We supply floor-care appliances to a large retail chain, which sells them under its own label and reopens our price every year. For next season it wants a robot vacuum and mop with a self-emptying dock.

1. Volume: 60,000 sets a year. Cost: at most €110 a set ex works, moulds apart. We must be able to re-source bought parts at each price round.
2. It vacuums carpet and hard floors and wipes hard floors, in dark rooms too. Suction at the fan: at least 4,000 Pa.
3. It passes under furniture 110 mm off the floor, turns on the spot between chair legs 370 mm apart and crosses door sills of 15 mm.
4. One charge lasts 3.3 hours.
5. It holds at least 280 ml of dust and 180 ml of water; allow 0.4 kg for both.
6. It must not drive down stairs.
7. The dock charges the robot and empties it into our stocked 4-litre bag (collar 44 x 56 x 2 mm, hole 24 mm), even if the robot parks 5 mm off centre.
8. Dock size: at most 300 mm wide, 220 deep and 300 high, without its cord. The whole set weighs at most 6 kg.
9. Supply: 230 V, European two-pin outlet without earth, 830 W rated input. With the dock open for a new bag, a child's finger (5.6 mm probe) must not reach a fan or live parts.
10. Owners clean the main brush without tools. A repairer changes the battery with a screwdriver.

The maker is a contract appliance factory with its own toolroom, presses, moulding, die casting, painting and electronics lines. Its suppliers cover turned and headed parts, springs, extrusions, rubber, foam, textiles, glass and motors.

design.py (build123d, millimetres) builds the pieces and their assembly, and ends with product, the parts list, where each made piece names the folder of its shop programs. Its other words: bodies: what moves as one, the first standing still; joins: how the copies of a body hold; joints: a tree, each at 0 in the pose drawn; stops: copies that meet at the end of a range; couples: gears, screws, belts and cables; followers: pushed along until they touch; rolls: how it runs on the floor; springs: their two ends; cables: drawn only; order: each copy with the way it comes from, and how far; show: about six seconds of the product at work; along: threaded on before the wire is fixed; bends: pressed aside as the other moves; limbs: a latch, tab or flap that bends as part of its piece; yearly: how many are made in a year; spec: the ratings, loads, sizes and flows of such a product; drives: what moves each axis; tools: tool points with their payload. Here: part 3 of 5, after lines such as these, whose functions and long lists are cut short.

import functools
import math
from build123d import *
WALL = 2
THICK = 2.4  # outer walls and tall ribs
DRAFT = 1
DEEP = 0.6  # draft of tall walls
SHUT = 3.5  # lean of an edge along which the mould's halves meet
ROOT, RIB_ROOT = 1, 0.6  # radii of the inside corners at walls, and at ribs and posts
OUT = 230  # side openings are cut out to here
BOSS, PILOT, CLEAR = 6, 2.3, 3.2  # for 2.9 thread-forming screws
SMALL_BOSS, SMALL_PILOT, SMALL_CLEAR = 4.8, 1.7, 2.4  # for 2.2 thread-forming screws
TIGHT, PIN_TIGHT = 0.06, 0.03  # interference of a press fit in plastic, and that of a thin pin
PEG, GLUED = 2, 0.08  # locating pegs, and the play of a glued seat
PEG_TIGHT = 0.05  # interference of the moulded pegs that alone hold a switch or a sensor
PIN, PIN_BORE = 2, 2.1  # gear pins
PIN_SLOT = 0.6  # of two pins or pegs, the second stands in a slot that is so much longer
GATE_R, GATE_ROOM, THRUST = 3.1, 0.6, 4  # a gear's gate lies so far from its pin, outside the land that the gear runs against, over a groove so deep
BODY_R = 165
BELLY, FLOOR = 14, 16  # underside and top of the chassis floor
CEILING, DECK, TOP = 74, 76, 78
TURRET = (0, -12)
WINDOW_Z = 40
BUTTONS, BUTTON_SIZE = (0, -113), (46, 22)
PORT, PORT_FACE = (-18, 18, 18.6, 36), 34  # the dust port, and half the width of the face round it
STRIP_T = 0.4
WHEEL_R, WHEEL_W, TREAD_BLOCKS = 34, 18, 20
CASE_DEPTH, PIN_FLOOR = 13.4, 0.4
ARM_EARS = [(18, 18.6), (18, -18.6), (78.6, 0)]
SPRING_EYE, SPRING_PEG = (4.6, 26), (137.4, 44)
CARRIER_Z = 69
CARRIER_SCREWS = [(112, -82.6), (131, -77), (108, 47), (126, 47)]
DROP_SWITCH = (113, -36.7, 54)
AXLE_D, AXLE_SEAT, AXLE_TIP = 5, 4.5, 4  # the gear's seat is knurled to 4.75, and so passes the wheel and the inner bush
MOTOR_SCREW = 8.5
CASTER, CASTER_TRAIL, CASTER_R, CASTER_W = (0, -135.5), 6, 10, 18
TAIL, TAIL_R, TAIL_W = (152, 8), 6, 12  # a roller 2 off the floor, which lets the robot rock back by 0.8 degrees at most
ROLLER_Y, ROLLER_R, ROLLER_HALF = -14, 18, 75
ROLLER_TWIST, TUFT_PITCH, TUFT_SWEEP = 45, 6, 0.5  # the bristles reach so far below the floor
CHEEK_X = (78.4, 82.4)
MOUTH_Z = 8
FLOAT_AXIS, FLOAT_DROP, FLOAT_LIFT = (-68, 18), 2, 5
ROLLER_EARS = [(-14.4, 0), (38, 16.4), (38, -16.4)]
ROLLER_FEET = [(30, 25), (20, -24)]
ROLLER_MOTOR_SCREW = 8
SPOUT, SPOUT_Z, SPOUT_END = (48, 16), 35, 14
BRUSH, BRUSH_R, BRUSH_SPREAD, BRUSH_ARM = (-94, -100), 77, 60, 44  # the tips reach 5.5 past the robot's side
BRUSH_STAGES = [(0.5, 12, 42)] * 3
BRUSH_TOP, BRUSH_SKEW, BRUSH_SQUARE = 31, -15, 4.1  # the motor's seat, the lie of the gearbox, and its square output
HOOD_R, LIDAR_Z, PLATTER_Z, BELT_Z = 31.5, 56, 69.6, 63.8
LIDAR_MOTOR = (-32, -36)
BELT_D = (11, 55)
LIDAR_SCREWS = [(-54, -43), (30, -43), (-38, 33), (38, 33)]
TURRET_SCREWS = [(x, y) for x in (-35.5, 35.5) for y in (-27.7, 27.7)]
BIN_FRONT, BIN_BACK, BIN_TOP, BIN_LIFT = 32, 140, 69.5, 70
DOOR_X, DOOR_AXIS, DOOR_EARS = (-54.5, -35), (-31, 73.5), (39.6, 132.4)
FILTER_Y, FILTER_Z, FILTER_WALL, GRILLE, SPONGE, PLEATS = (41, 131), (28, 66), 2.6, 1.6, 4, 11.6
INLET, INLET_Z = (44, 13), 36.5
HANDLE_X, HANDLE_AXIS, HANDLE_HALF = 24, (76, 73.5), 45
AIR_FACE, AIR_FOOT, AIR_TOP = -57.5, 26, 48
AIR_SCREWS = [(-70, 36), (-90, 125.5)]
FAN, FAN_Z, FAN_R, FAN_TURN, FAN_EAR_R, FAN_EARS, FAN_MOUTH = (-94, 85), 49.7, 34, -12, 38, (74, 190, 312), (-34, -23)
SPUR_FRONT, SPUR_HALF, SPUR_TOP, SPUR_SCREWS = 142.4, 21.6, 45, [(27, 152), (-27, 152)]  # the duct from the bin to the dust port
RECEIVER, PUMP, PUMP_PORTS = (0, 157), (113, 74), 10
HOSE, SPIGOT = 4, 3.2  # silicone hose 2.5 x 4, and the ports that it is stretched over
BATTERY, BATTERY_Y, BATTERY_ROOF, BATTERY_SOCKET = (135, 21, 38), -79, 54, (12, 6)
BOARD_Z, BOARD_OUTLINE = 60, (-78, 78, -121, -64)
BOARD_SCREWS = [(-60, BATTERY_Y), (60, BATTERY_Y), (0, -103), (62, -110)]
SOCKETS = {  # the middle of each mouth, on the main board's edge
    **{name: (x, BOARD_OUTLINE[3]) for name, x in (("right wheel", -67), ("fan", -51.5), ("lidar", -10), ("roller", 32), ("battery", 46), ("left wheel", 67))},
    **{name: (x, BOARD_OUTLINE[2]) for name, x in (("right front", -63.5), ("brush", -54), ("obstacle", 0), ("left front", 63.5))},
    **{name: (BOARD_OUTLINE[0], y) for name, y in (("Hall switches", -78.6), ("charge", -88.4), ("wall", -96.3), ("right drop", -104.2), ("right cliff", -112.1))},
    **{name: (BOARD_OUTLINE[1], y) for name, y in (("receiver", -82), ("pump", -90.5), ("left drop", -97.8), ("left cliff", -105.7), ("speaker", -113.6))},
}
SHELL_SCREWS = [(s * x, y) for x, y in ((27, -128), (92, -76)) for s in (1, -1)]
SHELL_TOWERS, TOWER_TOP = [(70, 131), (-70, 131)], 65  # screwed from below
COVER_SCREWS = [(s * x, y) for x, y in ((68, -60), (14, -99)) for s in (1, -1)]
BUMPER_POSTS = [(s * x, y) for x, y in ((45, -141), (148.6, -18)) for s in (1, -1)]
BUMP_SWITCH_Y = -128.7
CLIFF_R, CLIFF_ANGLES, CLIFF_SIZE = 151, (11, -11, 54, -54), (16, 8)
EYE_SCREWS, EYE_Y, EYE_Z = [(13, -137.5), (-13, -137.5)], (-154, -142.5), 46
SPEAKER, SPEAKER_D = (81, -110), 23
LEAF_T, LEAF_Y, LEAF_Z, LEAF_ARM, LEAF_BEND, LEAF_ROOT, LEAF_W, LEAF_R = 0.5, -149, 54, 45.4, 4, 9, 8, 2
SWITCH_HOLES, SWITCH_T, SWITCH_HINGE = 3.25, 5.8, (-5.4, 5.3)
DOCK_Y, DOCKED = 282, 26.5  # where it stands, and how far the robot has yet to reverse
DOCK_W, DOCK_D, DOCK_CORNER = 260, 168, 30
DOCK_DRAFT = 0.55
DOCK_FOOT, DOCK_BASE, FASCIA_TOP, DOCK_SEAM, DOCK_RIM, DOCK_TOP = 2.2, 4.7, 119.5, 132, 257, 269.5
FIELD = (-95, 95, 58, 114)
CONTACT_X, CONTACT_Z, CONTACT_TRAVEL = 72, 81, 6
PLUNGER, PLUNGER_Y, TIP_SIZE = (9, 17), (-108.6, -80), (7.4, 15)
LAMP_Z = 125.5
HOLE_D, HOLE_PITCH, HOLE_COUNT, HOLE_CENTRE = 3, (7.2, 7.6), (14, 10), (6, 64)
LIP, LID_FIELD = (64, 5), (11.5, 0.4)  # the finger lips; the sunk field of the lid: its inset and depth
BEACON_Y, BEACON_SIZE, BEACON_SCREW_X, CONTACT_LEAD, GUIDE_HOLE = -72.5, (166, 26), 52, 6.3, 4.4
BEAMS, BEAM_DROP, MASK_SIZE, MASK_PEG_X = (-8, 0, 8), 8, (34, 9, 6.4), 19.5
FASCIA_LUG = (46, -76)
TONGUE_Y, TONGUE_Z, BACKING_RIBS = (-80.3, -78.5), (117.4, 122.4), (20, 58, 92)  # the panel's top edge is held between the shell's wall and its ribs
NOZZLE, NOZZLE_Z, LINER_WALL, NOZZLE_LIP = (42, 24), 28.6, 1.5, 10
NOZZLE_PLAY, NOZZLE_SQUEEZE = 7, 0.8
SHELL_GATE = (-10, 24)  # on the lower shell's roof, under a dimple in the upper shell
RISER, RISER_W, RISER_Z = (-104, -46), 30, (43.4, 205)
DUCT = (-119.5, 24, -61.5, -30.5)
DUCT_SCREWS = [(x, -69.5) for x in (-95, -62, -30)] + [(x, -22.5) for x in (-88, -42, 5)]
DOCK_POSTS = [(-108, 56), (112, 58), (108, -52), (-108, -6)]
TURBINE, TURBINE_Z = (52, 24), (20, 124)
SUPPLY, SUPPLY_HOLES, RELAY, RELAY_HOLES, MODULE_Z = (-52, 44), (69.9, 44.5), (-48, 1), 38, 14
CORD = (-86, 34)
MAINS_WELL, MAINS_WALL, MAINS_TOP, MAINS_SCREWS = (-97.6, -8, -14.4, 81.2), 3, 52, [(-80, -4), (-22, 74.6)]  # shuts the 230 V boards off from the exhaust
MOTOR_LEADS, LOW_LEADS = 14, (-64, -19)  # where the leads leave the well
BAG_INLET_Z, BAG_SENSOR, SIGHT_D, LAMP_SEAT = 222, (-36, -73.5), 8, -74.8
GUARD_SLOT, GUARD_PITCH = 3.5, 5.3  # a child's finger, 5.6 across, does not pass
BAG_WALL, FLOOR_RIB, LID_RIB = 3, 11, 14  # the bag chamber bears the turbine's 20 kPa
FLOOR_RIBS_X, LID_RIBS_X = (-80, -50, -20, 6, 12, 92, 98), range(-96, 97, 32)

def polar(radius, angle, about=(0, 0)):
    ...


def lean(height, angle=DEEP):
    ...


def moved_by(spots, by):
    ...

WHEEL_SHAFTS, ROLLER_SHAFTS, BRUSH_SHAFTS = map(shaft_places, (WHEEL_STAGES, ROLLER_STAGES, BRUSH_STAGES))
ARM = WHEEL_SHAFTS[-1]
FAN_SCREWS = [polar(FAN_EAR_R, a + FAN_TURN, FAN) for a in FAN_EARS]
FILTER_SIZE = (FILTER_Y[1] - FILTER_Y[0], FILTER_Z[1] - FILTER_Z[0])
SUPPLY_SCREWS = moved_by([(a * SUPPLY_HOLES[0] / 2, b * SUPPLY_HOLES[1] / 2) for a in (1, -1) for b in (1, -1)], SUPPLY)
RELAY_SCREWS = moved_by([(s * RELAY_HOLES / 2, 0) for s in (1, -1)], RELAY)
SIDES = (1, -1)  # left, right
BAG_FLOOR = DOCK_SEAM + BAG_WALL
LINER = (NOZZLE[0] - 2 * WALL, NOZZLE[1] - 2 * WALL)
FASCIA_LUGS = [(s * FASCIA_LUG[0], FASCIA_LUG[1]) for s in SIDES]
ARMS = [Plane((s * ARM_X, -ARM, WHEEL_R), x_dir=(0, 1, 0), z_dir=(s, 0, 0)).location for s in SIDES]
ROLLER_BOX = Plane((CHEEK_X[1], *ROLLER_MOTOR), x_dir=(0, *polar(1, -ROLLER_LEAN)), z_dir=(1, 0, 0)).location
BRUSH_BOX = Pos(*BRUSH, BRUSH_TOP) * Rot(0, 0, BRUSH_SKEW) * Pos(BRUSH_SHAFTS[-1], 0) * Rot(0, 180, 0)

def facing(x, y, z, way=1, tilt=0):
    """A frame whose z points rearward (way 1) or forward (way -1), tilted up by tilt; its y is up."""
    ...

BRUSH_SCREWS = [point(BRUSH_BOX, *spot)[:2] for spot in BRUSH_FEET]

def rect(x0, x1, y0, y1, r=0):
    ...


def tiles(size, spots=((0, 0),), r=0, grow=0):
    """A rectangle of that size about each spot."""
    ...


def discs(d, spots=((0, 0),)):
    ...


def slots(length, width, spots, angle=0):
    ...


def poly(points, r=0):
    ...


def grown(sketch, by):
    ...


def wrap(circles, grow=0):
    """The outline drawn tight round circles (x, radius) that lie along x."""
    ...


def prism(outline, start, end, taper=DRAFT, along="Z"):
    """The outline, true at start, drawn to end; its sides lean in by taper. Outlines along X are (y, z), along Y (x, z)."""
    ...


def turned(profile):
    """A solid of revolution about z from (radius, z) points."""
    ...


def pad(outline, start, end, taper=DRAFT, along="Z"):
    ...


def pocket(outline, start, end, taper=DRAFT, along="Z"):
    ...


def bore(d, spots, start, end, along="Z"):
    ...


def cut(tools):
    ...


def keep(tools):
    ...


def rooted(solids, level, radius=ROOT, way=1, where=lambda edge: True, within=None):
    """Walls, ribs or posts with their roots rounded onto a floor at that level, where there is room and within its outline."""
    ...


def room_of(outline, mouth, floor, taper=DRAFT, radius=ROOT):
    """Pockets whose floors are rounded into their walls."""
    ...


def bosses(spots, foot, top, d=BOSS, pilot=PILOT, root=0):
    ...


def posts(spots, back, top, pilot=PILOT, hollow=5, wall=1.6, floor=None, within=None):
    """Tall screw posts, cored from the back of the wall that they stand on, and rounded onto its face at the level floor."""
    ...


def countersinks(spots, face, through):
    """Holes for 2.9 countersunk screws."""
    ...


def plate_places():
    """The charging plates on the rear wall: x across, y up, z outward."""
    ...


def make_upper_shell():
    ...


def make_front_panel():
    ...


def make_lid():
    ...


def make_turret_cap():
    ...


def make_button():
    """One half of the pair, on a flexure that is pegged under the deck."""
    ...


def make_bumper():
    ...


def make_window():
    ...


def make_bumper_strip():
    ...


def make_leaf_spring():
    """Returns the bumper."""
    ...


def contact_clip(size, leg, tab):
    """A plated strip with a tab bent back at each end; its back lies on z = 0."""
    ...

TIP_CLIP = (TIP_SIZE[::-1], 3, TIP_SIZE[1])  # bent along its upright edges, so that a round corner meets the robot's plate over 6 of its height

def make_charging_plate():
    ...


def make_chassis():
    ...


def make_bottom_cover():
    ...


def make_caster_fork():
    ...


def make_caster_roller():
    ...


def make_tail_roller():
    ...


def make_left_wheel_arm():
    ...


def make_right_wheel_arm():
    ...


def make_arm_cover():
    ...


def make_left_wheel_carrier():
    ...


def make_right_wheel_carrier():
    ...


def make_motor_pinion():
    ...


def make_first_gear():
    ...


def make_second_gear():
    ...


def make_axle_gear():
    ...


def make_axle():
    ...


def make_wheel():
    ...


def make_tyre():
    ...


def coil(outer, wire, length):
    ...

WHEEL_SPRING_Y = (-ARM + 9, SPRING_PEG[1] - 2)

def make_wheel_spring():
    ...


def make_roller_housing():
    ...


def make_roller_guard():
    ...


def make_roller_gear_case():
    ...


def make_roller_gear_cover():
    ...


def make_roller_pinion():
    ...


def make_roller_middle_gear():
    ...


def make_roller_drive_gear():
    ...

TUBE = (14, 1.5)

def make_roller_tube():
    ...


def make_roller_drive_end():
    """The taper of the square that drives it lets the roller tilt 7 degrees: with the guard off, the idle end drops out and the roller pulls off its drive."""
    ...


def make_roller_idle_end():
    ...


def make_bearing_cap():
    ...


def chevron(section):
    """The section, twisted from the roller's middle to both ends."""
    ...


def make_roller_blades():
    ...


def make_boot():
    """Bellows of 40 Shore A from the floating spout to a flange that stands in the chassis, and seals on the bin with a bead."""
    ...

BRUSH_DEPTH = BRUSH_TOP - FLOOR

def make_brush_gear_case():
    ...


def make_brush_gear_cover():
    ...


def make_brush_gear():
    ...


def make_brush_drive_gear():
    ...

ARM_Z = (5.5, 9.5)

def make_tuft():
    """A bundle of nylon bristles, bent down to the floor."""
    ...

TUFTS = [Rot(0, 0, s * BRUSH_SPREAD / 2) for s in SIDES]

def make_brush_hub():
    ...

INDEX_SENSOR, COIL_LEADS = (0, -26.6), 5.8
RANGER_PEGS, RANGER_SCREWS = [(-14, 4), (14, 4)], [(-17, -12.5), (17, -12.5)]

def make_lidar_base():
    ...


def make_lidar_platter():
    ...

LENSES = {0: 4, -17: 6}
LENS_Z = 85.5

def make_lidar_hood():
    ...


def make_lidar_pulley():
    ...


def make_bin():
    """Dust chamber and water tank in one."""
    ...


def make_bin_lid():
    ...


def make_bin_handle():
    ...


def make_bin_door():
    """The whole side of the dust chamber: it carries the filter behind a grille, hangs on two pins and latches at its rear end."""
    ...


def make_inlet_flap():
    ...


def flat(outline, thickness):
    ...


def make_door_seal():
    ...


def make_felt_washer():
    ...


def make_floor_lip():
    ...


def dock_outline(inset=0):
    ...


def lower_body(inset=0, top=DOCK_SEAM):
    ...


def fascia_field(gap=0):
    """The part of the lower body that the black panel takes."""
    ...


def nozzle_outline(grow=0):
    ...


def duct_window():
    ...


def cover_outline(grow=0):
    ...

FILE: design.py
def make_dock_base():
    rebate = DOCK_FOOT + WALL
    with BuildPart() as base:
        pad(dock_outline(), DOCK_FOOT, DOCK_BASE, 0)
        pad((dock_outline(2.8) - dock_outline(4.6)) - rect(-OUT, -100, -OUT, -20) - tiles((90, 20), [(-60, -80)]) - tiles((12, 20), [(FASCIA_LUG[0], -80)]), DOCK_BASE, DOCK_BASE + 3, 0)
        # Floor duct from the nozzle to the riser, open below for cleaning
        pad(cover_outline(2), DOCK_BASE, rebate + WALL, 0)
        add(rooted(prism(grown(rect(*DUCT, 3), THICK), rebate + WALL, RISER_Z[0], DEEP), rebate + WALL))
        pad(discs(BOSS, DUCT_SCREWS), 13.6, rebate + WALL, -DRAFT)
        pad(tiles((RISER_W, RISER_W), [RISER], 5, 2.2), RISER_Z[0], RISER_Z[0] + 8, DEEP)
        pocket(cover_outline(0.2), DOCK_FOOT, rebate, 0)
        cut(room_of(rect(*DUCT, 3), rebate, RISER_Z[0] - THICK, DEEP))
        pocket(tiles((RISER_W, RISER_W), [RISER], 3), RISER_Z[0], RISER_Z[0] + 8, -DEEP)
        pocket(tiles((RISER_W - 4, RISER_W - 4), [RISER], 1), RISER_Z[0] - THICK, RISER_Z[0], 0)
        bore(PILOT, DUCT_SCREWS, rebate, 12)
        cut(duct_window())
        # The turbine's silencer wall and seat
        rings = (101, 94.6, 78, DEEP), (45, 40, 28, DRAFT), (34, 30, TURBINE_Z[0] - 4, DRAFT)
        add(rooted([prism(discs(outside, [TURBINE]) - discs(inside, [TURBINE]), DOCK_BASE, top, taper)[0] for outside, inside, top, taper in rings], DOCK_BASE))
        posts(DOCK_POSTS, DOCK_FOOT, DOCK_SEAM - THICK, hollow=10, wall=2, floor=DOCK_BASE)
        # The well of the mains boards, with a notch for each pair of leads
        add(rooted(prism(rect(*MAINS_WELL, 5) - grown(rect(*MAINS_WELL, 5), -MAINS_WALL), DOCK_BASE, MAINS_TOP, DEEP), DOCK_BASE, within=dock_outline(2.8)))
        pocket(tiles((10, 4.4), [(MAINS_WELL[1], MOTOR_LEADS)]), MAINS_TOP, MAINS_TOP - 2.2, 0)
        pocket(tiles((3, 10), [(x, MAINS_WELL[2]) for x in LOW_LEADS]), MAINS_TOP, MAINS_TOP - 1.6, 0)
        posts(MAINS_SCREWS, DOCK_FOOT, MAINS_TOP, floor=DOCK_BASE)
        cut(cord_hole())
        bosses(SUPPLY_SCREWS + RELAY_SCREWS, DOCK_BASE, MODULE_Z, root=RIB_ROOT)
        bore(SMALL_CLEAR, FASCIA_LUGS, DOCK_FOOT, DOCK_BASE)
    return base.part


def make_duct_cover():
    with BuildPart() as cover:
        pad(cover_outline(), DOCK_FOOT, DOCK_FOOT + WALL, 0)
        countersinks(DUCT_SCREWS, DOCK_FOOT, DOCK_FOOT + WALL)
    return cover.part


def make_mains_lid():
    with BuildPart() as lid:
        pad(grown(rect(*MAINS_WELL, 5), -0.6), MAINS_TOP, MAINS_TOP + WALL, 0)
        bore(CLEAR, MAINS_SCREWS, MAINS_TOP, MAINS_TOP + WALL)
    return lid.part


def dock_vents():
    spots = [(HOLE_CENTRE[0] + (i - (HOLE_COUNT[0] - 1) / 2) * HOLE_PITCH[0], HOLE_CENTRE[1] + (k - (HOLE_COUNT[1] - 1) / 2) * HOLE_PITCH[1]) for i in range(HOLE_COUNT[0]) for k in range(HOLE_COUNT[1])]
    return prism(discs(HOLE_D, spots), DOCK_W / 2 - 5, OUT, 0, "X")


def lamp_hole():
    return prism(discs(3.6 + GLUED, [(0, LAMP_Z)]), 5 - DOCK_D / 2, -OUT, 0, "Y")


def cord_hole():
    return prism(discs(10, [CORD]) & tiles((12, 9), [CORD]), MAINS_WELL[3] - 4, OUT, 0, "Y")


def cord_notch():
    """Open below, so that the shell goes on over the wired dock."""
    x, top = CORD[0], CORD[1] + 7.5
    half, foot = 6.8, 6.8 + lean(top + 4, SHUT)
    return prism(poly([(x - foot, -4), (x + foot, -4), (x + half, top), (x - half, top)], 4), DOCK_D / 2 - 5, DOCK_D / 2 + 5, 0, "Y")


def make_lower_shell():
    roof, (front, back), (foot, top) = DOCK_SEAM - THICK, TONGUE_Y, TONGUE_Z
    claw = poly([(front - 1, DOCK_SEAM - 1), (front - 1, top + 0.3), (back + 0.1, top + 0.3), (back + 0.2, foot + 1.4), (back + 1, foot), (back + 3, foot), (back + 13, DOCK_SEAM - 1)])
    with BuildPart() as shell:
        add(lower_body())
        chamfer(shell.edges().group_by(Axis.Z)[-1], 0.4)
        cut([*room_of(dock_outline(THICK), DOCK_BASE, roof, DOCK_DRAFT), fascia_field(0.1)])
        for x in (s * x for x in BACKING_RIBS for s in SIDES):
            add(prism(claw, x - 2, x + 2, 0, "X")[0] & prism(rect(x - 0.9, x + 0.9, -DOCK_D, 0), DOCK_SEAM - 1, foot, DEEP)[0])
        pocket(discs(112, [TURBINE]) + tiles((RISER_W + 0.6, RISER_W + 0.6), [RISER], 3) + discs(CLEAR, DOCK_POSTS) + discs(SIGHT_D + 4, [BAG_SENSOR]), roof, DOCK_SEAM, 0)
        cut(dock_vents() + lamp_hole() + cord_notch())
    return shell.part


def fascia_lug_holes():
    return prism(discs(SMALL_PILOT, FASCIA_LUGS), 12.4, -40, 0)


CONTACTS, SLEEVE_Y = [(s * CONTACT_X, CONTACT_Z) for s in SIDES], -DOCK_D / 2 - 11


def above_base():
    return prism(rect(-OUT, OUT, DOCK_BASE, OUT), DOCK_CORNER - DOCK_D / 2, -DOCK_D, DEEP, "Y")[0]


def sleeve_bores():
    return prism(tiles(PLUNGER, CONTACTS, 1.7, 0.2), SLEEVE_Y, PLUNGER_Y[1], -DEEP, "Y")


def make_dock_panel():
    front = -DOCK_D / 2
    with BuildPart() as panel:
        add((lower_body() - lower_body(THICK + 0.3)) & fascia_field())
        keep(above_base())
        cut(prism(rect(*FIELD, 12), -OUT, 0, 0, "Y")[0] - lower_body(0.9))
        # Sleeves of the contact plungers
        pad(tiles(PLUNGER, CONTACTS, 3.4, 2.4), PLUNGER_Y[1], SLEEVE_Y, DRAFT, "Y")
        cut(sleeve_bores())
        pocket(nozzle_outline(-0.4), -OUT, 0, 0, "Y")
        # Posts for the beacon board, and lugs for the screws from the base
        board = [(s * BEACON_SCREW_X, CONTACT_Z) for s in SIDES]
        pad(discs(SMALL_BOSS, board), BEACON_Y, front + 2.6, -DRAFT, "Y")
        bore(SMALL_PILOT, board, BEACON_Y, front + 3.6, "Y")
        pad(tiles((4.4, 8.4), [(s * FASCIA_LUG[0], DOCK_BASE + 4.2) for s in SIDES]), front + 2, FASCIA_LUG[1] + 2.4, 0, "Y")
        cut(fascia_lug_holes())
        # The tongue behind the shell's wall; it carries the indicator and the bag sensor
        x = BAG_SENSOR[0]
        pad(rect(-98, 98, *TONGUE_Z) + rect(x - 7, x + 7, TONGUE_Z[0], LAMP_Z + 3), *TONGUE_Y, 0, "Y")
        pad(discs(PEG + PEG_TIGHT, [(x + s * 3.5, LAMP_Z) for s in SIDES]), TONGUE_Y[1], TONGUE_Y[1] + 3, 0, "Y")
        pad(rect(-4, 4, TONGUE_Z[1] - 2, LAMP_Z + 3.6), TONGUE_Y[1], LAMP_SEAT, DRAFT, "Y")
        bore(3 + GLUED, [(0, LAMP_Z)], LAMP_SEAT, TONGUE_Y[1], "Y")
    return panel.part


def make_beam_mask():
    """Cuts the three beacons' light into a left field, a right field and a lane 10 degrees wide between them."""
    (width, height, depth), edge = MASK_SIZE, BEAMS[-1]
    reach = width / 2 - 1.4
    with BuildPart() as mask:
        pad(tiles((2 * MASK_PEG_X + 4.6, height), r=1), 0, 1.4, 0)
        pad(tiles((width, height), r=1), 0, depth)
        pad(discs(PEG + PIN_TIGHT, [(s * MASK_PEG_X, 0) for s in SIDES]), 0, -2.4, 0)
        pocket(tiles((6, height - 2.8)) + [rect(s * 4.6, s * reach, 1.4 - height / 2, height / 2 - 1.4) for s in SIDES], 0, depth - 1)
        pocket(tiles((1, height - 4)) + [rect(s * edge, s * (reach - 0.4), 2 - height / 2, height / 2 - 2) for s in SIDES], depth - 1, depth, 0)
    return mask.part


PLUNGER_L = PLUNGER_Y[1] - PLUNGER_Y[0]
SPRING_SEAT = 10


def plunger_rooms(grow=0):
    nose = PLUNGER_L - TIP_CLIP[1]
    return prism(tiles(PLUNGER, r=0.8 + grow, grow=grow - 1.1), -1.5, nose - 1.4, DEEP) + prism(tiles(TIP_SIZE, r=0.6 + grow, grow=grow - 1.5), nose - 1.4, PLUNGER_L - 1.2, DEEP)


def make_plunger():
    """Stands along z, its flange on z = 0."""
    nose, end = PLUNGER_L - TIP_CLIP[1], PLUNGER_Y[1] - BEACON_Y - 2.4
    with BuildPart() as plunger:
        pad(tiles(PLUNGER, r=3, grow=1.6), -1.5, 0, 0)
        pad(tiles((PLUNGER[0] + 0.3, PLUNGER[1] + 0.3), r=1.6), 0, nose, DEEP)
        pad(tiles((TIP_SIZE[0] - 2 * STRIP_T, TIP_SIZE[1])), nose, PLUNGER_L, 0)
        fillet(plunger.edges().group_by(Axis.Z)[-1].filter_by(Axis.Y), 2 * STRIP_T)
        cut(plunger_rooms())
        # The spring bears on a cross of ribs, whose middle runs on through the spring and the board
        pad(tiles((TIP_SIZE[0] - 1.6, 1.4)) + tiles((1.4, 6.4)), SPRING_SEAT, PLUNGER_L - 1, -DEEP)
        pad(tiles((PLUNGER[0] - 1.6, 1.4)), SPRING_SEAT, nose - 1, -DEEP)
        pad(tiles((GUIDE_HOLE - 0.3, 1.4)) + tiles((1.4, GUIDE_HOLE - 0.3)), SPRING_SEAT, end, DEEP)
        bore(1.8, [(0, CONTACT_LEAD - 1.4)], PLUNGER_L - 1.4, PLUNGER_L)  # way for the tip's lead
    return plunger.part


def make_contact_tip():
    return contact_clip(*TIP_CLIP)


CONTACT_SPRING = (5.6, 0.45, BEACON_Y - PLUNGER_Y[1] + SPRING_SEAT)


def make_contact_spring():
    return coil(*CONTACT_SPRING)


def make_light_guide():
    with BuildPart() as guide:
        pad(discs(3.6), 0, -THICK, 0)
        pad(discs(5.6), 0, 1, 0)
    return guide.part


def make_bag_window():
    """The bag sensor looks up through it."""
    with BuildPart() as window:
        pad(discs(SIGHT_D), 0, BAG_WALL, 0)
        pad(discs(SIGHT_D + 3), 0, -1.6, 0)
        pocket(discs(SIGHT_D - 3), -1.6, BAG_WALL - 1.6)
    return window.part


def nozzle_lip(wall):
    """The flared lip, from its bore (wall 0) to its outside (wall 1)."""
    rim = rect(PORT[0] - NOZZLE_PLAY - 0.6 - wall, PORT[1] + NOZZLE_PLAY + 0.6 + wall, PORT[2] - 5 - wall, PORT[3] + 7.6 + wall, 4 + wall)
    sections = (nozzle_outline((WALL + TIGHT / 2) * (wall - 1)), DOCK_D / 2), (rim, DOCK_D / 2 + NOZZLE_LIP)
    return Solid.make_loft([Plane.XY.offset(z) * outline.wire() for outline, z in sections], ruled=True)


def docked_robot():
    return prism(discs(2 * BODY_R, [(0, DOCK_Y - DOCKED + NOZZLE_SQUEEZE)]), -20, 80, 0, "Y")


def make_nozzle():
    """Rubber duct to the floor duct. Its lip follows the robot's wall round the dust port, and the suction presses it on.."""
    with BuildPart() as nozzle:
        pad(nozzle_outline() - nozzle_outline(-WALL - TIGHT / 2), -DUCT[2], DOCK_D / 2, 0)
        add(nozzle_lip(1) - nozzle_lip(0))
        cut(docked_robot())
    return nozzle.part


def make_nozzle_liner():
    """Holds the nozzle open against the turbine's 20 kPa, and presses it into its two windows."""
    with BuildPart() as liner:
        pad(tiles(LINER, r=2) - tiles(LINER, r=2 - LINER_WALL, grow=-LINER_WALL), -DUCT[2], DOCK_D / 2, 0)
    return liner.part


def make_upper_dock_shell():
    """The bag chamber."""
    with BuildPart() as shell:
        pad(dock_outline(), DOCK_RIM, DOCK_SEAM, DOCK_DRAFT)
        chamfer(shell.edges().group_by(Axis.Z)[0], 0.4)
        cut(room_of(dock_outline(BAG_WALL), DOCK_RIM, BAG_FLOOR, DOCK_DRAFT, BAG_WALL / 2))
        pocket(discs(7, [SHELL_GATE]), DOCK_SEAM, DOCK_SEAM + GATE_ROOM, 0)
        # The rebate for the lid's seal, the ribs that the bag lies on, the turbine's grille, the guard filter's seat and the riser's collar
        pocket(dock_outline(1.6), DOCK_RIM, DOCK_RIM - LID_SKIRT - LID_SEAL + LID_SQUEEZE, DOCK_DRAFT)
        add(rooted(prism(tiles((1.8, DOCK_D - 28), [(x, 0) for x in FLOOR_RIBS_X]), BAG_FLOOR, BAG_FLOOR + FLOOR_RIB, DEEP), BAG_FLOOR))
        pad(discs(44, [TURBINE]) - discs(40, [TURBINE]), DOCK_SEAM, DOCK_SEAM - 3, 0)
        add(rooted(prism(discs(72.4, [TURBINE]) - discs(68.4, [TURBINE]), BAG_FLOOR, BAG_FLOOR + 6), BAG_FLOOR, RIB_ROOT))
        add(rooted(prism(tiles((RISER_W, RISER_W), [RISER], 5, 2.2), BAG_FLOOR, BAG_FLOOR + 8, DEEP), BAG_FLOOR))
        pocket(tiles((RISER_W, RISER_W), [RISER], 3, 0.05), DOCK_SEAM, BAG_FLOOR + 8, -DEEP)
        grille = (tiles((GUARD_SLOT, 40), [(k * GUARD_PITCH, 0) for k in range(-3, 4)]) & discs(39)) - tiles((40, GUARD_PITCH - GUARD_SLOT))
        pocket(Pos(*TURBINE) * grille + discs(CLEAR, DOCK_POSTS) + discs(SIGHT_D + GLUED, [BAG_SENSOR]), DOCK_SEAM, BAG_FLOOR, 0)
    return shell.part


LID_SKIRT, LID_SEAL, LID_SQUEEZE = 6, 2, 0.4


def make_dock_lid():
    ceiling = DOCK_TOP - LID_FIELD[1] - 2.2
    with BuildPart() as lid:
        pad(dock_outline(), DOCK_RIM, DOCK_RIM + 15, 14)
        fillet(lid.edges().group_by(Axis.Z)[-1], 14)
        pocket(dock_outline(), DOCK_TOP, DOCK_TOP + 5, 0)
        pocket(dock_outline(LID_FIELD[0]), DOCK_TOP, DOCK_TOP - LID_FIELD[1], 60)
        pad(dock_outline(2.7), DOCK_RIM, DOCK_RIM - LID_SKIRT, DEEP)
        with BuildPart(mode=Mode.PRIVATE) as room:
            pad(dock_outline(4.3), DOCK_RIM, ceiling, 3)
            fillet(room.edges().group_by(Axis.Z)[-1], 9)
        ribs = prism(tiles((1.4, DOCK_D), [(x, 0) for x in LID_RIBS_X]), ceiling, ceiling - LID_RIB, DEEP)
        cut([hollow.cut(*ribs) for hollow in (room.part, *prism(dock_outline(4.3), DOCK_RIM, DOCK_RIM - LID_SKIRT, -DEEP))])
        for s in SIDES:  # finger lips, each under a notch
            pocket(rect(s * (DOCK_W / 2 - 2), s * OUT, -LIP[0] / 2, LIP[0] / 2), DOCK_RIM + 2.4, DOCK_TOP, -DRAFT)
            pad(rect(s * (DOCK_W / 2 - 2), s * (DOCK_W / 2 + LIP[1]), -LIP[0] / 2, LIP[0] / 2, 1.5), DOCK_RIM, DOCK_RIM + 2.4, 0)
    return lid.part


def make_lid_seal():
    return flat(dock_outline(1.9) - dock_outline(4.3), LID_SEAL)  # it lies on the ledge of the rebate, and the vacuum draws it down


def make_riser():
    with BuildPart() as riser:
        pad(tiles((RISER_W, RISER_W), r=3) - tiles((RISER_W - 4, RISER_W - 4), r=1), *RISER_Z, 0)
    return riser.part


COLLAR_X = RISER_W / 2 + 2.4  # face of the elbow
COLLAR = (44, 56)
BAG_INLET_D, BAG_GASKET, BAG_GASKET_SEAT = 24, (32, 3), COLLAR_X - 1.9  # the gasket's outside and thickness, and the floor of its recess


def elbow_outlet():
    spot = [(0, BAG_INLET_Z)]
    return prism(discs(BAG_INLET_D, spot), 10, BAG_GASKET_SEAT, 0, "X") + prism(discs(BAG_GASKET[0] + 0.2, spot), BAG_GASKET_SEAT, 80, 0, "X")


def make_bag_elbow():
    """Caps the riser and carries the rails for the bag's collar."""
    foot, top = BAG_INLET_Z - COLLAR[1] / 2 - WALL, 242
    with BuildPart() as elbow:
        pad(tiles((2 * COLLAR_X, 2 * COLLAR_X), r=5), foot, top, DEEP)
        pad(rect(COLLAR_X - 2.6, COLLAR_X + 5.4, -COLLAR[0] / 2 - 2.6, COLLAR[0] / 2 + 2.6), foot, top - 2, DEEP)
        pocket(rect(COLLAR_X, COLLAR_X + WALL + 0.1, -COLLAR[0] / 2 - 0.1, COLLAR[0] / 2 + 0.1) + rect(COLLAR_X + 1, COLLAR_X + 8, 4 - COLLAR[0] / 2, COLLAR[0] / 2 - 4), foot + WALL, top, -DEEP)
        pocket(tiles((RISER_W, RISER_W), r=3), RISER_Z[1], foot, -DEEP)
        cut(room_of(tiles((RISER_W - 1.6, RISER_W - 1.6), r=2.2), RISER_Z[1], top - WALL, DEEP, 1.3))
        cut(elbow_outlet())
    return elbow.part


def make_bag_gasket():
    return flat(discs(BAG_GASKET[0]) - discs(BAG_INLET_D), BAG_GASKET[1])  # presses the bag's collar against its rails


def make_upper_mount():
    z = TURBINE_Z[1]
    with BuildPart() as mount:
        add(turned([(22, z), (49.9, z), (49.9, z - 8), (53, z - 8), (53, z + 3), (24.5, z + 3), (24.5, DOCK_SEAM + 1.2), (22, DOCK_SEAM + 1.2)]))
    return mount.part


def make_lower_mount():
    z = TURBINE_Z[0]
    with BuildPart() as mount:
        add(turned([(8, z - 4), (20.1, z - 4), (20.1, z + 9), (14.6, z + 9), (14.6, z), (8, z)]))
    return mount.part


def make_muffler():
    return flat(discs(97) - discs(75), 10)


def make_guard_filter():
    return flat(discs(70), 5)


# ---------------------------------------------------------------- boards


def make_main_board():
    pegs = moved_by([SOCKETS["battery"], SOCKETS["roller"]], (0, -4.6)) + moved_by([(s * 2.35, -4.6) for s in SIDES], SOCKETS["fan"])  # of the Molex Micro-Fit sockets
    return flat(rect(*BOARD_OUTLINE, 3) - discs(SMALL_CLEAR, BOARD_SCREWS) - discs(3, pegs), 1.6)


BEACON_HOLES = [(s * BEACON_SCREW_X, 0) for s in SIDES] + [(s * CONTACT_X, CONTACT_LEAD) for s in SIDES]  # screws, and ways for the contact leads
BEACON_GUIDES, MASK_PEGS = [(s * CONTACT_X, 0) for s in SIDES], [(s * MASK_PEG_X, -BEAM_DROP) for s in SIDES]


def make_beacon_board():
    return flat(tiles(BEACON_SIZE, r=2) - discs(SMALL_CLEAR, BEACON_HOLES) - discs(GUIDE_HOLE, BEACON_GUIDES) - discs(PEG, MASK_PEGS[:1]) - slots(PEG + PIN_SLOT, PEG, MASK_PEGS[1:]), 1.6)


# ---------------------------------------------------------------- bought parts


def revolved(profile):
    with BuildPart() as part:
        add(turned(profile))
    return part.part


def tube(bore_d, outside, length):
    return flat(discs(outside) - discs(bore_d), length)


def make_screw(d, length, head, height, tip):
    """Pan head with a cross recess."""
    with BuildPart() as screw:
        add(turned([(0, -length), (d / 2 - tip * 0.45, -length), (d / 2, tip - length), (d / 2, 0), (head / 2, 0), (head / 2, height * 0.55), (head / 3, height), (0, height)]))
        pocket(tiles((head / 2, 0.6)) + tiles((0.6, head / 2)), height, height * 0.4, 0)
    return screw.part


def make_countersunk_screw():
    with BuildPart() as screw:
        add(turned([(0, -9.5), (0.4, -9.5), (1.45, -7.3), (1.45, -1.7), (2.75, -0.4), (2.75, -0.05), (0, -0.05)]))
        pocket(tiles((2.8, 0.6)) + tiles((0.6, 2.8)), 0, -1.1, 0)
    return screw.part


def make_dowel(d, length):
    return revolved([(0, 0), (d / 2 - 0.2, 0), (d / 2, 0.2), (d / 2, length - 0.2), (d / 2 - 0.2, length), (0, length)])


def make_can_motor(d, length, boss, shaft, screw_at, thread, encoder=False):
    with BuildPart() as motor:
        pad(discs(d), 0, 2.5 - length, 0)
        fillet(motor.edges().sort_by(Axis.Z)[-1], 0.8)
        pad(discs(d - 1), 2.5 - length, -length, 0)
        pad(discs(boss), 0, 1.2, 0)
        pad(tiles((2, 0.5), [(s * d / 3, 0) for s in SIDES]), -length, -length - 2.5, 0)  # terminals
        if encoder:
            pad(discs(22), -length - 1.4, -length - 2.6, 0)  # Hall board and its socket
            pad(rect(-4, 4, 6.6, 11), -length - 2.6, -length - 6, 0)
        bore(shaft + 0.04, [(0, 0)], 2, -length - 3)
        bore(thread, [(0, s * screw_at) for s in SIDES], 0, -4)
        bore(d - 11.5, [(0, 0)], -4.6, 3.6 - length)
    return motor.part


def make_armature(d, length, shaft, reach, encoder=False):
    with BuildPart() as armature:
        pad(discs(shaft), reach, -length - 5.6 * encoder, 0)
        pad(discs(d - 12), -4.7, 3.7 - length, 0)
        if encoder:
            pad(discs(12), -length - 3.6, -length - 5.6, 0)  # magnet disc
    return armature.part


def make_switch_case():
    with BuildPart() as case:
        pad(rect(-6.4, 6.4, -1.5, 5) - discs(PEG, [(s * SWITCH_HOLES, 0) for s in SIDES]), 0, SWITCH_T, 0)
        pad(tiles((1.2, 3.5), [(x, -3.25) for x in (-5.08, 0, 5.08)]), 2.65, 3.15, 0)
        pad(rect(-6.4, -4.6, 5, 6.1), 0, 1.2, 0)
        pad(rect(-6.4, -4.6, 5, 6.1), SWITCH_T - 1.2, SWITCH_T, 0)
        pad(discs(0.3, [SWITCH_HINGE]), 1, SWITCH_T - 1, 0)
    return case.part


def make_switch_lever():
    return flat(Pos(*SWITCH_HINGE) * (Rot(0, 0, 12.5) * rect(0, 10.8, -0.1, 0.14) + discs(0.56) - discs(0.34)), 3.2)


def make_block(x, y, z, holes=(), d=PEG, depth=5):
    """The case of a small module, with peg holes in its underside."""
    with BuildPart() as block:
        pad(tiles((x, y), r=0.8), 0, z, 0)
        if holes:
            bore(d, holes, 0, depth)
    return block.part


def make_speaker():
    r = SPEAKER_D / 2
    return revolved([(0, 1), (4, 1.6), (r - 1.5, 0.8), (r - 1.5, 0), (r, 0), (r, 3), (7, 3), (7, 5), (0, 5)])


def make_cliff_sensor():
    with BuildPart() as sensor:
        pad(tiles(CLIFF_SIZE), 0, 11, 0)
        pad(discs(4, [(-3, 0), (3, 0)]), 0, -1.6, 0)
    return sensor.part


def make_obstacle_sensor():
    front, back = EYE_Y
    with BuildPart() as sensor:
        pad(rect(-24, 24, front, back, 1), EYE_Z - 13, EYE_Z + WALL, 0)
        pad(slots(14, 7, moved_by(EYE_SCREWS, (0, -3.5)), 90), EYE_Z, EYE_Z + WALL, 0)
        pad(discs(7, [(k * 13, WINDOW_Z) for k in (-1, 0, 1)]), front, front - 1, 0, "Y")
        bore(CLEAR, EYE_SCREWS, EYE_Z, EYE_Z + WALL)
    return sensor.part


def make_ranger():
    foot = PLATTER_Z + WALL
    with BuildPart() as ranger:
        pad(rect(-22, 20, -15.5, 10, 2), foot, 91, 0)
        for x, d in LENSES.items():
            pad(discs(d, [(x, LENS_Z)]), -14, 1.2 - math.sqrt(29**2 - (abs(x) + d / 2) ** 2), 0, "Y")
        bore(3, RANGER_PEGS, foot, foot + 5)
        bore(5, [(0, 0)], foot, foot + 5)  # socket of the data emitter
        bore(2, RANGER_SCREWS, foot, foot + 6)
    return ranger.part


def make_interrupter():
    with BuildPart() as sensor:
        pad(tiles((4, 8)), LIDAR_Z - 1, 61, 0)
        pocket(tiles((5, 3)), 58.8, 61, 0)
    return sensor.part


def make_belt():
    span = math.hypot(*LIDAR_MOTOR)
    path = wrap([(0, BELT_D[1] / 2), (span, BELT_D[0] / 2)]).wire()
    with BuildPart() as belt:
        sweep(Plane(path @ 0, z_dir=path % 0) * discs(2), path)
    return belt.part


def make_bristle_row():
    with BuildPart() as row:
        add(chevron((discs(TUBE[0] + 6.4) - discs(TUBE[0] + 4)) & rect(0, 20, -2.2, 2.2)))
        places = [(k + 0.5) * TUFT_PITCH for k in range(-12, 12)]
        add([Rot(0, 0, ROLLER_TWIST * (abs(z) / ROLLER_HALF - 0.5)) * prism(discs(2.6, [(0, z)]), 9.6, ROLLER_R + TUFT_SWEEP, 0, "X")[0] for z in places])
    return row.part


def make_battery():
    with BuildPart() as pack:
        pad(tiles(BATTERY[1:], r=9), -BATTERY[0] / 2, BATTERY[0] / 2, 0, "X")
    return pack.part


def make_fan_housing():
    ears, (x, y) = [polar(FAN_EAR_R, a) for a in FAN_EARS], FAN_MOUTH
    with BuildPart() as fan:
        pad(discs(2 * FAN_R) + rect(x, 0, y - 10, y + 10), 0, 17, 0)
        pad(discs(42), 17, 22, 0)
        add([Rot(0, 0, a) * prism(slots(12, 7, [(FAN_EAR_R - 2.5, 0)]), 8, 10, 0)[0] for a in FAN_EARS])
        pocket(discs(2 * FAN_R - 3) + rect(x - 1, 0, y - 8.5, y + 8.5), 1.5, 15.5, 0)
        bore(24, [(0, 0)], 0, 2)
        bore(3.04, [(0, 0)], 15, 21)
        bore(CLEAR, ears, 8, 10)
    return fan.part


def make_fan_rotor():
    with BuildPart() as rotor:
        pad(discs(60) - discs(24), 1.7, 2.7, 0)
        add([Rot(0, 0, 40 * k) * prism(poly([(13, 0), (14, -0.4), (26.4, 13.6), (25.6, 14.2)]), 2.7, 8.7, 0)[0] for k in range(9)])
        pad(discs(60), 8.7, 9.7, 0)
        pad(discs(26), 9.7, 15.3, 0)
        pad(discs(3), 15.3, 20.9, 0)
    return rotor.part


def make_hepa_filter():
    w, h = FILTER_SIZE
    with BuildPart() as element:
        pad(tiles((w + 0.2, h + 0.2)), 0, PLEATS, 0)
        for start, end, first in ((0, PLEATS - 1, 3.75 - w / 2), (PLEATS, 1, 5.25 - w / 2)):
            pocket(tiles((1.2, h - 4), [(first + 3 * k, 0) for k in range(w // 3 - 2)]), start, end, 0)
        pad(rect(-6, 6, h / 2 - 14, h / 2), PLEATS, PLEATS + 0.4, 0)  # pull tab, folded flat
    return element.part


def spigot(length):
    """A hose port along z, with a lead-in."""
    return turned([(1, 0), (SPIGOT / 2, 0), (SPIGOT / 2, length - 1.4), (SPIGOT / 2 - 0.35, length), (1, length)])


def make_pump():
    with BuildPart() as pump:
        pad(discs(18), 0, 20, 0)
        pad(discs(20), 20, 35, 0)
        add([Pos(s * PUMP_PORTS / 2, 0, 35) * spigot(7) for s in SIDES])
    return pump.part


def make_tank_valve():
    """Holds the tank's 0.5 kPa when the bin is out, and opens to the pump."""
    with BuildPart() as valve:
        add(turned([(1.8, 0.1), (4.7, 0.1), (4.7, 0.8), (4.2, 0.8), (4.2, WALL), (6, WALL), (6, 3.8), (0, 3.8), (0, 3.2), (1.8, 3.2)]))
        pocket(tiles((3, 0.1)) + tiles((0.1, 3)), 3.2, 3.8, 0)
    return valve.part


def make_battery_socket():
    with BuildPart() as socket:
        pad(tiles(BATTERY_SOCKET), BATTERY_ROOF, BATTERY_ROOF + 4.2, 0)
        pad(tiles(BATTERY_SOCKET, grow=1.5), BATTERY_ROOF - 1.2, BATTERY_ROOF, 0)
        pad(discs(1.8, [(k * 4, 0) for k in (-1, 0, 1)]), BATTERY_ROOF - 1.2, BELLY + BATTERY[2], 0)  # sprung pins
    return socket.part


def make_tank_elbow():
    with BuildPart() as elbow:
        pad(tiles((8, 10)), 10.8, FLOOR - 0.2, 0)
        add(turned([(0, FLOOR - 0.2), (2, FLOOR - 0.2), (2, FLOOR + 2.2), (1.3, FLOOR + 3), (0, FLOOR + 3)]))
        add(Pos(4, 0, 13.4) * Rot(0, 90, 0) * spigot(7))
        bore(2, [(0, 0)], 12.4, FLOOR + 3)
        bore(2, [(0, 13.4)], 0, 4, "X")
    return elbow.part


def make_turbine():
    z0, z1 = TURBINE_Z
    with BuildPart() as motor:
        add(turned([(0, z0), (15, z0), (15, z0 + 10), (38, z0 + 14), (38, z1 - 36), (50, z1 - 32), (50, z1), (18, z1), (18, z1 - 1), (49, z1 - 1), (49, z1 - 28), (22, z1 - 28),
                    (22, z0 + 16), (4.03, z0 + 16), (4.03, z0 + 4), (0, z0 + 4)]))
        vent = tiles((14, 10), [(0, z0 + 24)], 2)
        pocket(vent, -50, 50, 0, "X")
        pocket(vent, -50, 50, 0, "Y")
    return motor.part


def make_turbine_rotor():
    z0, z1 = TURBINE_Z
    with BuildPart() as rotor:
        add(turned([(0, z0 + 4.1), (4, z0 + 4.1), (4, z0 + 16.1), (11, z0 + 16.1), (11, z0 + 30), (19, z0 + 32), (19, z1 - 34), (4, z1 - 30), (4, z1 - 11), (44, z1 - 11), (44, z1 - 10), (0, z1 - 10)]))
        add([Rot(0, 0, 40 * k) * prism(poly([(18, 0), (19, -0.4), (38, 21), (37.2, 21.6)]), z1 - 10, z1 - 2.5, 0)[0] for k in range(9)])
        pad(discs(88) - discs(34), z1 - 2.5, z1 - 1.5, 0)
    return rotor.part


def make_module(size, holes, blocks):
    """A bought circuit board with its tall parts."""
    with BuildPart() as module:
        pad(tiles(size, r=1) - discs(CLEAR, holes), 0, 1.6, 0)
        for outline, height in blocks:
            pad(outline, 1.6, height, 0)
    return module.part


def make_power_supply():
    transformer, terminals = tiles((22, 24)), tiles((6, 12), [(-33, -6), (33, 0)])
    capacitors = [(discs(16, [(-22, 8)]), 24), (discs(10, [(20, 10), (20, -4)]), 18)]
    return make_module((76.2, 50.8), moved_by(SUPPLY_SCREWS, (-SUPPLY[0], -SUPPLY[1])), [(transformer, 25), *capacitors, (terminals, 11)])


def make_relay():
    relay, terminals = tiles((19, 15.5), [(-4, 0)]), tiles((7, 15), [(11, 0)])
    return make_module((46, 22), [(s * RELAY_HOLES / 2, 0) for s in SIDES], [(relay, 17), (terminals, 12)])


def make_dust_bag():
    face, x, y, notch = RISER[0] + COLLAR_X, DOCK_W / 2 - 6, DOCK_D / 2 - 6.6, RISER[1] + 27
    outline = rect(face + 6.4, x, -y, y, 20) + rect(-x, x, notch, y, 20)

    def pillow(inset):
        with BuildPart() as body:
            pad(grown(outline, -inset), BAG_FLOOR + FLOOR_RIB + inset, DOCK_TOP - LID_RIB - 3 - inset, 0)
            fillet(body.edges().group_by(Axis.Z)[-1], 11 - inset)
        return body.part

    with BuildPart() as filled:
        add(pillow(0))
        pad(discs(28, [(RISER[1], BAG_INLET_Z)]), face + WALL, face + 14, 0, "X")
        cut(pillow(0.8))
        pad(tiles(COLLAR, [(RISER[1], BAG_INLET_Z)], 2), face + 0.05, face + WALL + 0.05, 0, "X")
        bore(BAG_INLET_D, [(RISER[1], BAG_INLET_Z)], face, face + 16, "X")
    return filled.part


def make_strain_relief():
    with BuildPart() as bush:
        pad(discs(13), 0, 5.6, 0)
        pad(discs(9.96) & tiles((12, 8.96)), 0, -8.4, 0)
        pad(discs(10.8) & tiles((12, 6)), -THICK - 0.1, -THICK - 1.3, 0)
        bore(6, [(0, 0)], 5.6, -8.4)
    return bush.part


def make_plug():
    with BuildPart() as plug:
        pad(discs(36.5), 0, 4, 0)
        pad(slots(35, 17, [(0, 0)]), 0, -26, 6)
        pad(discs(10), -26, -42, 3)
        pad(discs(4.8, [(s * 9.5, 0) for s in SIDES]), 4, 23, 0)
    return plug.part


def make_led():
    with BuildPart() as led:
        add(turned([(0, 0), (1.9, 0), (1.9, 1), (1.5, 1), (1.5, 3.7), (1, 4.8), (0, 5.2)]))
        pad(tiles((0.5, 0.5), [(s * 1.25, 0) for s in SIDES]), 0, -4, 0)
    return led.part


# ---------------------------------------------------------------- places

ARM_COVER_Z = CASE_DEPTH + WALL
FLIP = Rot(180, 0, 0)

ROLLER = ROLLER_BOX * Pos(ROLLER_SHAFTS[-1], 0, -CHEEK_X[1])
BRUSH_TURN = -360 / BRUSH_STAGES[2][2]
BRUSH_ANGLE = BRUSH_SKEW - 90 - BRUSH_TURN
BRUSH_HUB = Pos(*BRUSH) * Rot(0, 0, BRUSH_ANGLE)
LIDAR = Pos(*TURRET)
LIDAR_DRIVE = LIDAR * Pos(*LIDAR_MOTOR)
DOCK = Pos(0, DOCK_Y)
FAN_PLACE = Pos(*FAN, FAN_Z) * Rot(0, 0, FAN_TURN)
SWITCHES = [Pos(x, BUMP_SWITCH_Y, FLOOR) * Rot(0, 0, 180) for x, _ in BUMPER_POSTS[:2]] + [Pos(s * DROP_SWITCH[0], *DROP_SWITCH[1:]) * Rot(0, 0, 180) for s in SIDES]
PLUNGERS = [DOCK * facing(s * CONTACT_X, PLUNGER_Y[1], CONTACT_Z, -1) for s in SIDES]
BEACON = DOCK * facing(0, BEACON_Y, CONTACT_Z)
LAMP = DOCK * facing(0, THICK - DOCK_D / 2 + lean(LAMP_Z - DOCK_BASE, DOCK_DRAFT), LAMP_Z)
FILTER_PLACE = Plane((DOOR_X[1] - GRILLE, sum(FILTER_Y) / 2, sum(FILTER_Z) / 2), x_dir=(0, -1, 0), z_dir=(-1, 0, 0)).location
CORD_SEAT = MAINS_WELL[3] - lean(CORD[1] - 6.5 - DOCK_BASE)
PLUG_PLACE = DOCK * Pos(CORD[0] + 74, DOCK_D / 2 + 34, 18.25) * Rot(0, 90, 0)
ALONG_X = Rot(0, 90, 0)
BEACON_SCREWS = BEACON_HOLES[:2]


def at(spots, z, frame=Pos(), turn=Pos()):
    return [frame * Pos(*spot, z) * turn for spot in spots]


def in_arms(x=0, z=0):
    return [arm * Pos(x, 0, z) for arm in ARMS]


def across(y):
    return [(0, s * y) for s in SIDES]


def shafts(places):
    return [(x, 0) for x in places[1:-1]]


# Screws and pins, by their use
FIXINGS = {
    "Screw": {
        "obstacle sensor": at(EYE_SCREWS, EYE_Z + WALL),
        "brush gearbox": at(BRUSH_SCREWS, BRUSH_TOP),
        "air box": at(AIR_SCREWS, AIR_TOP),
        "fan": at(FAN_SCREWS, FAN_Z + 10),
        "lidar": at(LIDAR_SCREWS, LIDAR_Z + WALL, LIDAR),
        "shell rear": at(SHELL_TOWERS, TOWER_TOP - WALL, turn=FLIP),
        "dock modules": at(SUPPLY_SCREWS + RELAY_SCREWS, MODULE_Z + 1.6, DOCK),
        "mains lid": at(MAINS_SCREWS, MAINS_TOP + WALL, DOCK),
    },
    "Long screw": {"dock shells": at(DOCK_POSTS, BAG_FLOOR, DOCK)},
    "Small screw": {
        "left arm": at(ARM_EARS, ARM_COVER_Z, ARMS[0]),
        "right arm": at(ARM_EARS, ARM_COVER_Z, ARMS[1]),
        "roller gearbox": at(ROLLER_EARS, ARM_COVER_Z, ROLLER_BOX),
        "bumper": at(BUMPER_POSTS, BELLY + 0.2, turn=FLIP),
        "side brush": at([BRUSH], ARM_Z[0], turn=FLIP),
        "dock panel": at(FASCIA_LUGS, DOCK_FOOT, DOCK, FLIP),
    },
    "Short screw": {
        "leaf spring": at([CASTER], LEAF_Z + LEAF_T),
        "roller gearbox": at(ROLLER_FEET, WALL, ROLLER_BOX),
        "main board": at(BOARD_SCREWS, BOARD_Z + 1.6),
        "beacon board": at(BEACON_SCREWS, 1.6, BEACON),
    },
    "Countersunk screw": {
        "carriers": at([(s * x, y) for s in SIDES for x, y in CARRIER_SCREWS], CARRIER_Z + WALL),
        "bottom cover": at(COVER_SCREWS, BELLY - WALL, turn=FLIP),
        "turret": at(TURRET_SCREWS, DECK, LIDAR),
        "shell front": at(SHELL_SCREWS, DECK),
        "duct cover": at(DUCT_SCREWS, DOCK_FOOT, DOCK, FLIP),
        "dust duct": at(SPUR_SCREWS, BELLY, turn=FLIP),
    },
    "Motor screw": {
        "left arm": at(across(MOTOR_SCREW), WALL, ARMS[0]),
        "right arm": at(across(MOTOR_SCREW), WALL, ARMS[1]),
        "roller gearbox": at(across(ROLLER_MOTOR_SCREW), WALL, ROLLER_BOX),
    },
    "Flat motor screw": {
        "brush gearbox": at(across(MOTOR_SCREW), WALL, BRUSH_BOX),
        "lidar": at(across(MOTOR_SCREW), LIDAR_Z + WALL, LIDAR_DRIVE * Rot(0, 0, 90)),
    },
    "Ranger screw": {"lidar": at(RANGER_SCREWS, PLATTER_Z, LIDAR, FLIP)},
    "Gear pin": {
        "left arm": at(shafts(WHEEL_SHAFTS), PIN_FLOOR, ARMS[0]),
        "right arm": at(shafts(WHEEL_SHAFTS), PIN_FLOOR, ARMS[1]),
        "roller gearbox": at(shafts(ROLLER_SHAFTS), PIN_FLOOR, ROLLER_BOX),
        "brush gearbox": at(shafts(BRUSH_SHAFTS), 0.5, BRUSH_BOX),
    },
    "Hinge pin": {
        "handle": [Pos(HANDLE_X + s * (HANDLE_HALF - 8.4), *HANDLE_AXIS) * Rot(0, s * 90, 0) for s in SIDES],
        "door": [facing(DOOR_AXIS[0], y - way * 8.4, DOOR_AXIS[1], way) for y, way in zip(DOOR_EARS, SIDES[::-1])],
    },
}


def fixings(kind):
    return [place for places in FIXINGS[kind].values() for place in places]


def named(kind, use):
    """The copies of that kind which serve that use."""
    uses = [key for key, places in FIXINGS[kind].items() for _ in places]
    return [f"{kind}-{k + 1}" for k, key in enumerate(uses) if key == use]


def copies(part, places):
    return [place * part for place in places]


if __name__ == "__main__":
    assembly = Compound(children=[
        make_chassis(),  # Chassis-1
        make_upper_shell(),  # Upper shell-1
        make_front_panel(),  # Front panel-1
        make_lid(),  # Lid-1
        LIDAR * make_turret_cap(),  # Turret cap-1
        *copies(make_button(), [Pos(*BUTTONS) * Rot(0, 0, a) for a in (0, 180)]),  # Button
        make_bumper(),  # Bumper-1
        make_window(),  # Window-1
        make_bumper_strip(),  # Bumper strip-1
        make_leaf_spring(),  # Leaf spring-1
        *copies(make_charging_plate(), plate_places()),  # Charging plate
        make_bottom_cover(),  # Bottom cover-1
        Pos(*CASTER) * make_caster_fork(),  # Caster fork-1
        Pos(0, CASTER[1] - CASTER_TRAIL, CASTER_R) * ALONG_X * make_caster_roller(),  # Caster roller-1
        Pos(-12, CASTER[1] - CASTER_TRAIL, CASTER_R) * ALONG_X * make_dowel(3, 24),  # Caster axle-1
        Pos(*CASTER, 21.4) * make_dowel(4, 22),  # Caster stem-1
        Pos(0, *TAIL) * ALONG_X * make_tail_roller(),  # Tail roller-1
        Pos(-TAIL_W / 2 - 3, *TAIL) * ALONG_X * make_dowel(PIN, TAIL_W + 6),  # Tail pin-1
        ARMS[0] * make_left_wheel_arm(),  # Left wheel arm-1
        ARMS[1] * make_right_wheel_arm(),  # Right wheel arm-1
        make_left_wheel_carrier(),  # Left wheel carrier-1
        make_right_wheel_carrier(),  # Right wheel carrier-1
        *copies(make_arm_cover(), ARMS),  # Arm cover
        *copies(make_can_motor(24.4, 30.8, 6.4, 2, MOTOR_SCREW, 2.5, True), [ARMS[0], ARMS[1] * Rot(0, 0, 180)]),  # Wheel motor
        *copies(make_armature(24.4, 30.8, 2, 8.5, True), ARMS),  # Wheel motor rotor
        *copies(make_motor_pinion(), in_arms(0, 2.4) + [BRUSH_BOX * Pos(0, 0, 2.2)]),  # Motor pinion
        *copies(make_first_gear(), in_arms(WHEEL_SHAFTS[1])),  # First gear
        *copies(make_second_gear(), in_arms(WHEEL_SHAFTS[2])),  # Second gear
        *copies(make_axle_gear(), in_arms(ARM)),  # Axle gear
        *copies(make_axle(), in_arms(ARM)),  # Axle
        *copies(tube(AXLE_D + 0.04, 9, 5), in_arms(ARM, -3)),  # Axle bush
        *copies(tube(AXLE_TIP + 0.04, 8, 5), in_arms(ARM, 9)),  # Tip bush
        *copies(make_wheel(), in_arms(ARM)),  # Wheel
        *copies(make_tyre(), in_arms(ARM)),  # Tyre
        *copies(make_wheel_spring(), [facing(s * SPRING_PEG[0], WHEEL_SPRING_Y[0], WHEEL_R + SPRING_EYE[1]) for s in SIDES]),  # Wheel spring
        make_roller_housing(),  # Roller housing-1
        make_roller_guard(),  # Roller guard-1
        facing(0, ROLLER_Y + 17, MOUTH_Z / 2, -1) * make_floor_lip(),  # Floor lip-1
        *copies(make_dowel(3, 12), [Pos(s * 74.4, *FLOAT_AXIS) * Rot(0, s * 90, 0) for s in SIDES]),  # Float pin
        facing(0, 0, SPOUT_Z) * make_boot(),  # Boot-1
        ROLLER_BOX * make_roller_gear_case(),  # Roller gear case-1
        ROLLER_BOX * make_roller_gear_cover(),  # Roller gear cover-1
        ROLLER_BOX * make_can_motor(27.7, 37.8, 10, 2.3, ROLLER_MOTOR_SCREW, 2.5),  # Roller motor-1
        ROLLER_BOX * make_armature(27.7, 37.8, 2.3, 12),  # Roller motor rotor-1
        ROLLER_BOX * Pos(0, 0, 7.1) * make_roller_pinion(),  # Roller pinion-1
        ROLLER_BOX * Pos(ROLLER_SHAFTS[1], 0) * make_roller_middle_gear(),  # Roller middle gear-1
        ROLLER_BOX * Pos(ROLLER_SHAFTS[2], 0) * make_roller_drive_gear(),  # Roller drive gear-1
        ROLLER_BOX * Pos(ROLLER_SHAFTS[2], 0, -3) * tube(8, 10.6, 5),  # Drive bearing inner ring-1
        ROLLER_BOX * Pos(ROLLER_SHAFTS[2], 0, -3) * tube(11, 16, 5),  # Drive bearing outer ring-1
        ROLLER * make_roller_tube(),  # Roller tube-1
        ROLLER * make_roller_blades(),  # Roller blades-1
        *copies(make_bristle_row(), [ROLLER * Rot(0, 0, a) for a in (90, 270)]),  # Bristle row
        ROLLER * Pos(0, 0, ROLLER_HALF) * make_roller_drive_end(),  # Roller drive end-1
        ROLLER * Pos(0, 0, ROLLER_HALF + WALL) * make_felt_washer(),  # Felt washer-1
        ROLLER * FLIP * Pos(0, 0, ROLLER_HALF) * make_roller_idle_end(),  # Roller idle end-1
        ROLLER * FLIP * Pos(0, 0, CHEEK_X[0]) * tube(4, 5.6, 4),  # Idle bearing inner ring-1
        ROLLER * FLIP * Pos(0, 0, CHEEK_X[0]) * tube(6, 9, 4),  # Idle bearing outer ring-1
        ROLLER * FLIP * Pos(0, 0, CHEEK_X[0] - 1.2) * make_bearing_cap(),  # Bearing cap-1
        BRUSH_BOX * make_brush_gear_case(),  # Brush gear case-1
        BRUSH_BOX * make_brush_gear_cover(),  # Brush gear cover-1
        BRUSH_BOX * make_can_motor(32, 19.5, 6.4, 2, MOTOR_SCREW, 2),  # Brush motor-1
        BRUSH_BOX * make_armature(32, 19.5, 2, 8),  # Brush motor rotor-1
        LIDAR_DRIVE * Pos(0, 0, LIDAR_Z) * Rot(0, 0, 90) * make_can_motor(24.4, 12.3, 6, 2, MOTOR_SCREW, 2),  # Flat motor-1
        LIDAR_DRIVE * Pos(0, 0, LIDAR_Z) * make_armature(24.4, 12.3, 2, 8),  # Flat motor rotor-1
        *copies(make_brush_gear(), [BRUSH_BOX * Pos(x, 0, z) for x, z in zip(BRUSH_SHAFTS[1:], (2.4, 6))]),  # Brush gear
        BRUSH_BOX * Pos(BRUSH_SHAFTS[3], 0) * Rot(0, 0, BRUSH_TURN) * make_brush_drive_gear(),  # Brush drive gear-1
        BRUSH_BOX * Pos(BRUSH_SHAFTS[3], 0, BRUSH_DEPTH - WALL) * tube(6.02, 10, 6),  # Brush bush-1
        BRUSH_HUB * make_brush_hub(),  # Brush hub-1
        *copies(make_tuft(), [BRUSH_HUB * place for place in TUFTS]),  # Tuft
        LIDAR * make_lidar_base(),  # Lidar base-1
        LIDAR * make_lidar_platter(),  # Lidar platter-1
        LIDAR * make_lidar_hood(),  # Lidar hood-1
        LIDAR_DRIVE * make_lidar_pulley(),  # Lidar pulley-1
        LIDAR * Pos(0, 0, BELT_Z) * Rot(0, 0, math.degrees(math.atan2(*LIDAR_MOTOR[::-1]))) * make_belt(),  # Lidar belt-1
        LIDAR * Pos(0, 0, 60) * tube(20, 23.8, 7),  # Lidar bearing inner ring-1
        LIDAR * Pos(0, 0, 60) * tube(24.2, 32, 7),  # Lidar bearing outer ring-1
        LIDAR * Pos(0, 0, LIDAR_Z + WALL) * tube(5, 16, 9),  # Sending coil-1
        LIDAR * Pos(0, 0, PLATTER_Z - 2) * tube(5, 16, 2),  # Receiving coil-1
        LIDAR * make_ranger(),  # Laser ranger-1
        LIDAR * Pos(*INDEX_SENSOR) * make_interrupter(),  # Index sensor-1
        LIDAR * Pos(0, 0, PLATTER_Z + WALL + 1) * FLIP * make_led(),  # Data emitter-1
        LIDAR * Pos(0, 0, LIDAR_Z - 1) * make_led(),  # Photodiode-1
        make_bin(),  # Bin-1
        make_bin_lid(),  # Bin lid-1
        make_bin_handle(),  # Bin handle-1
        make_bin_door(),  # Bin door-1
        Plane.YZ.offset(DOOR_X[1]).location * make_door_seal(),  # Door seal-1
        facing(0, BIN_FRONT + WALL + lean(BIN_TOP - INLET_Z), INLET_Z, 1, DEEP) * make_inlet_flap(),  # Inlet flap-1
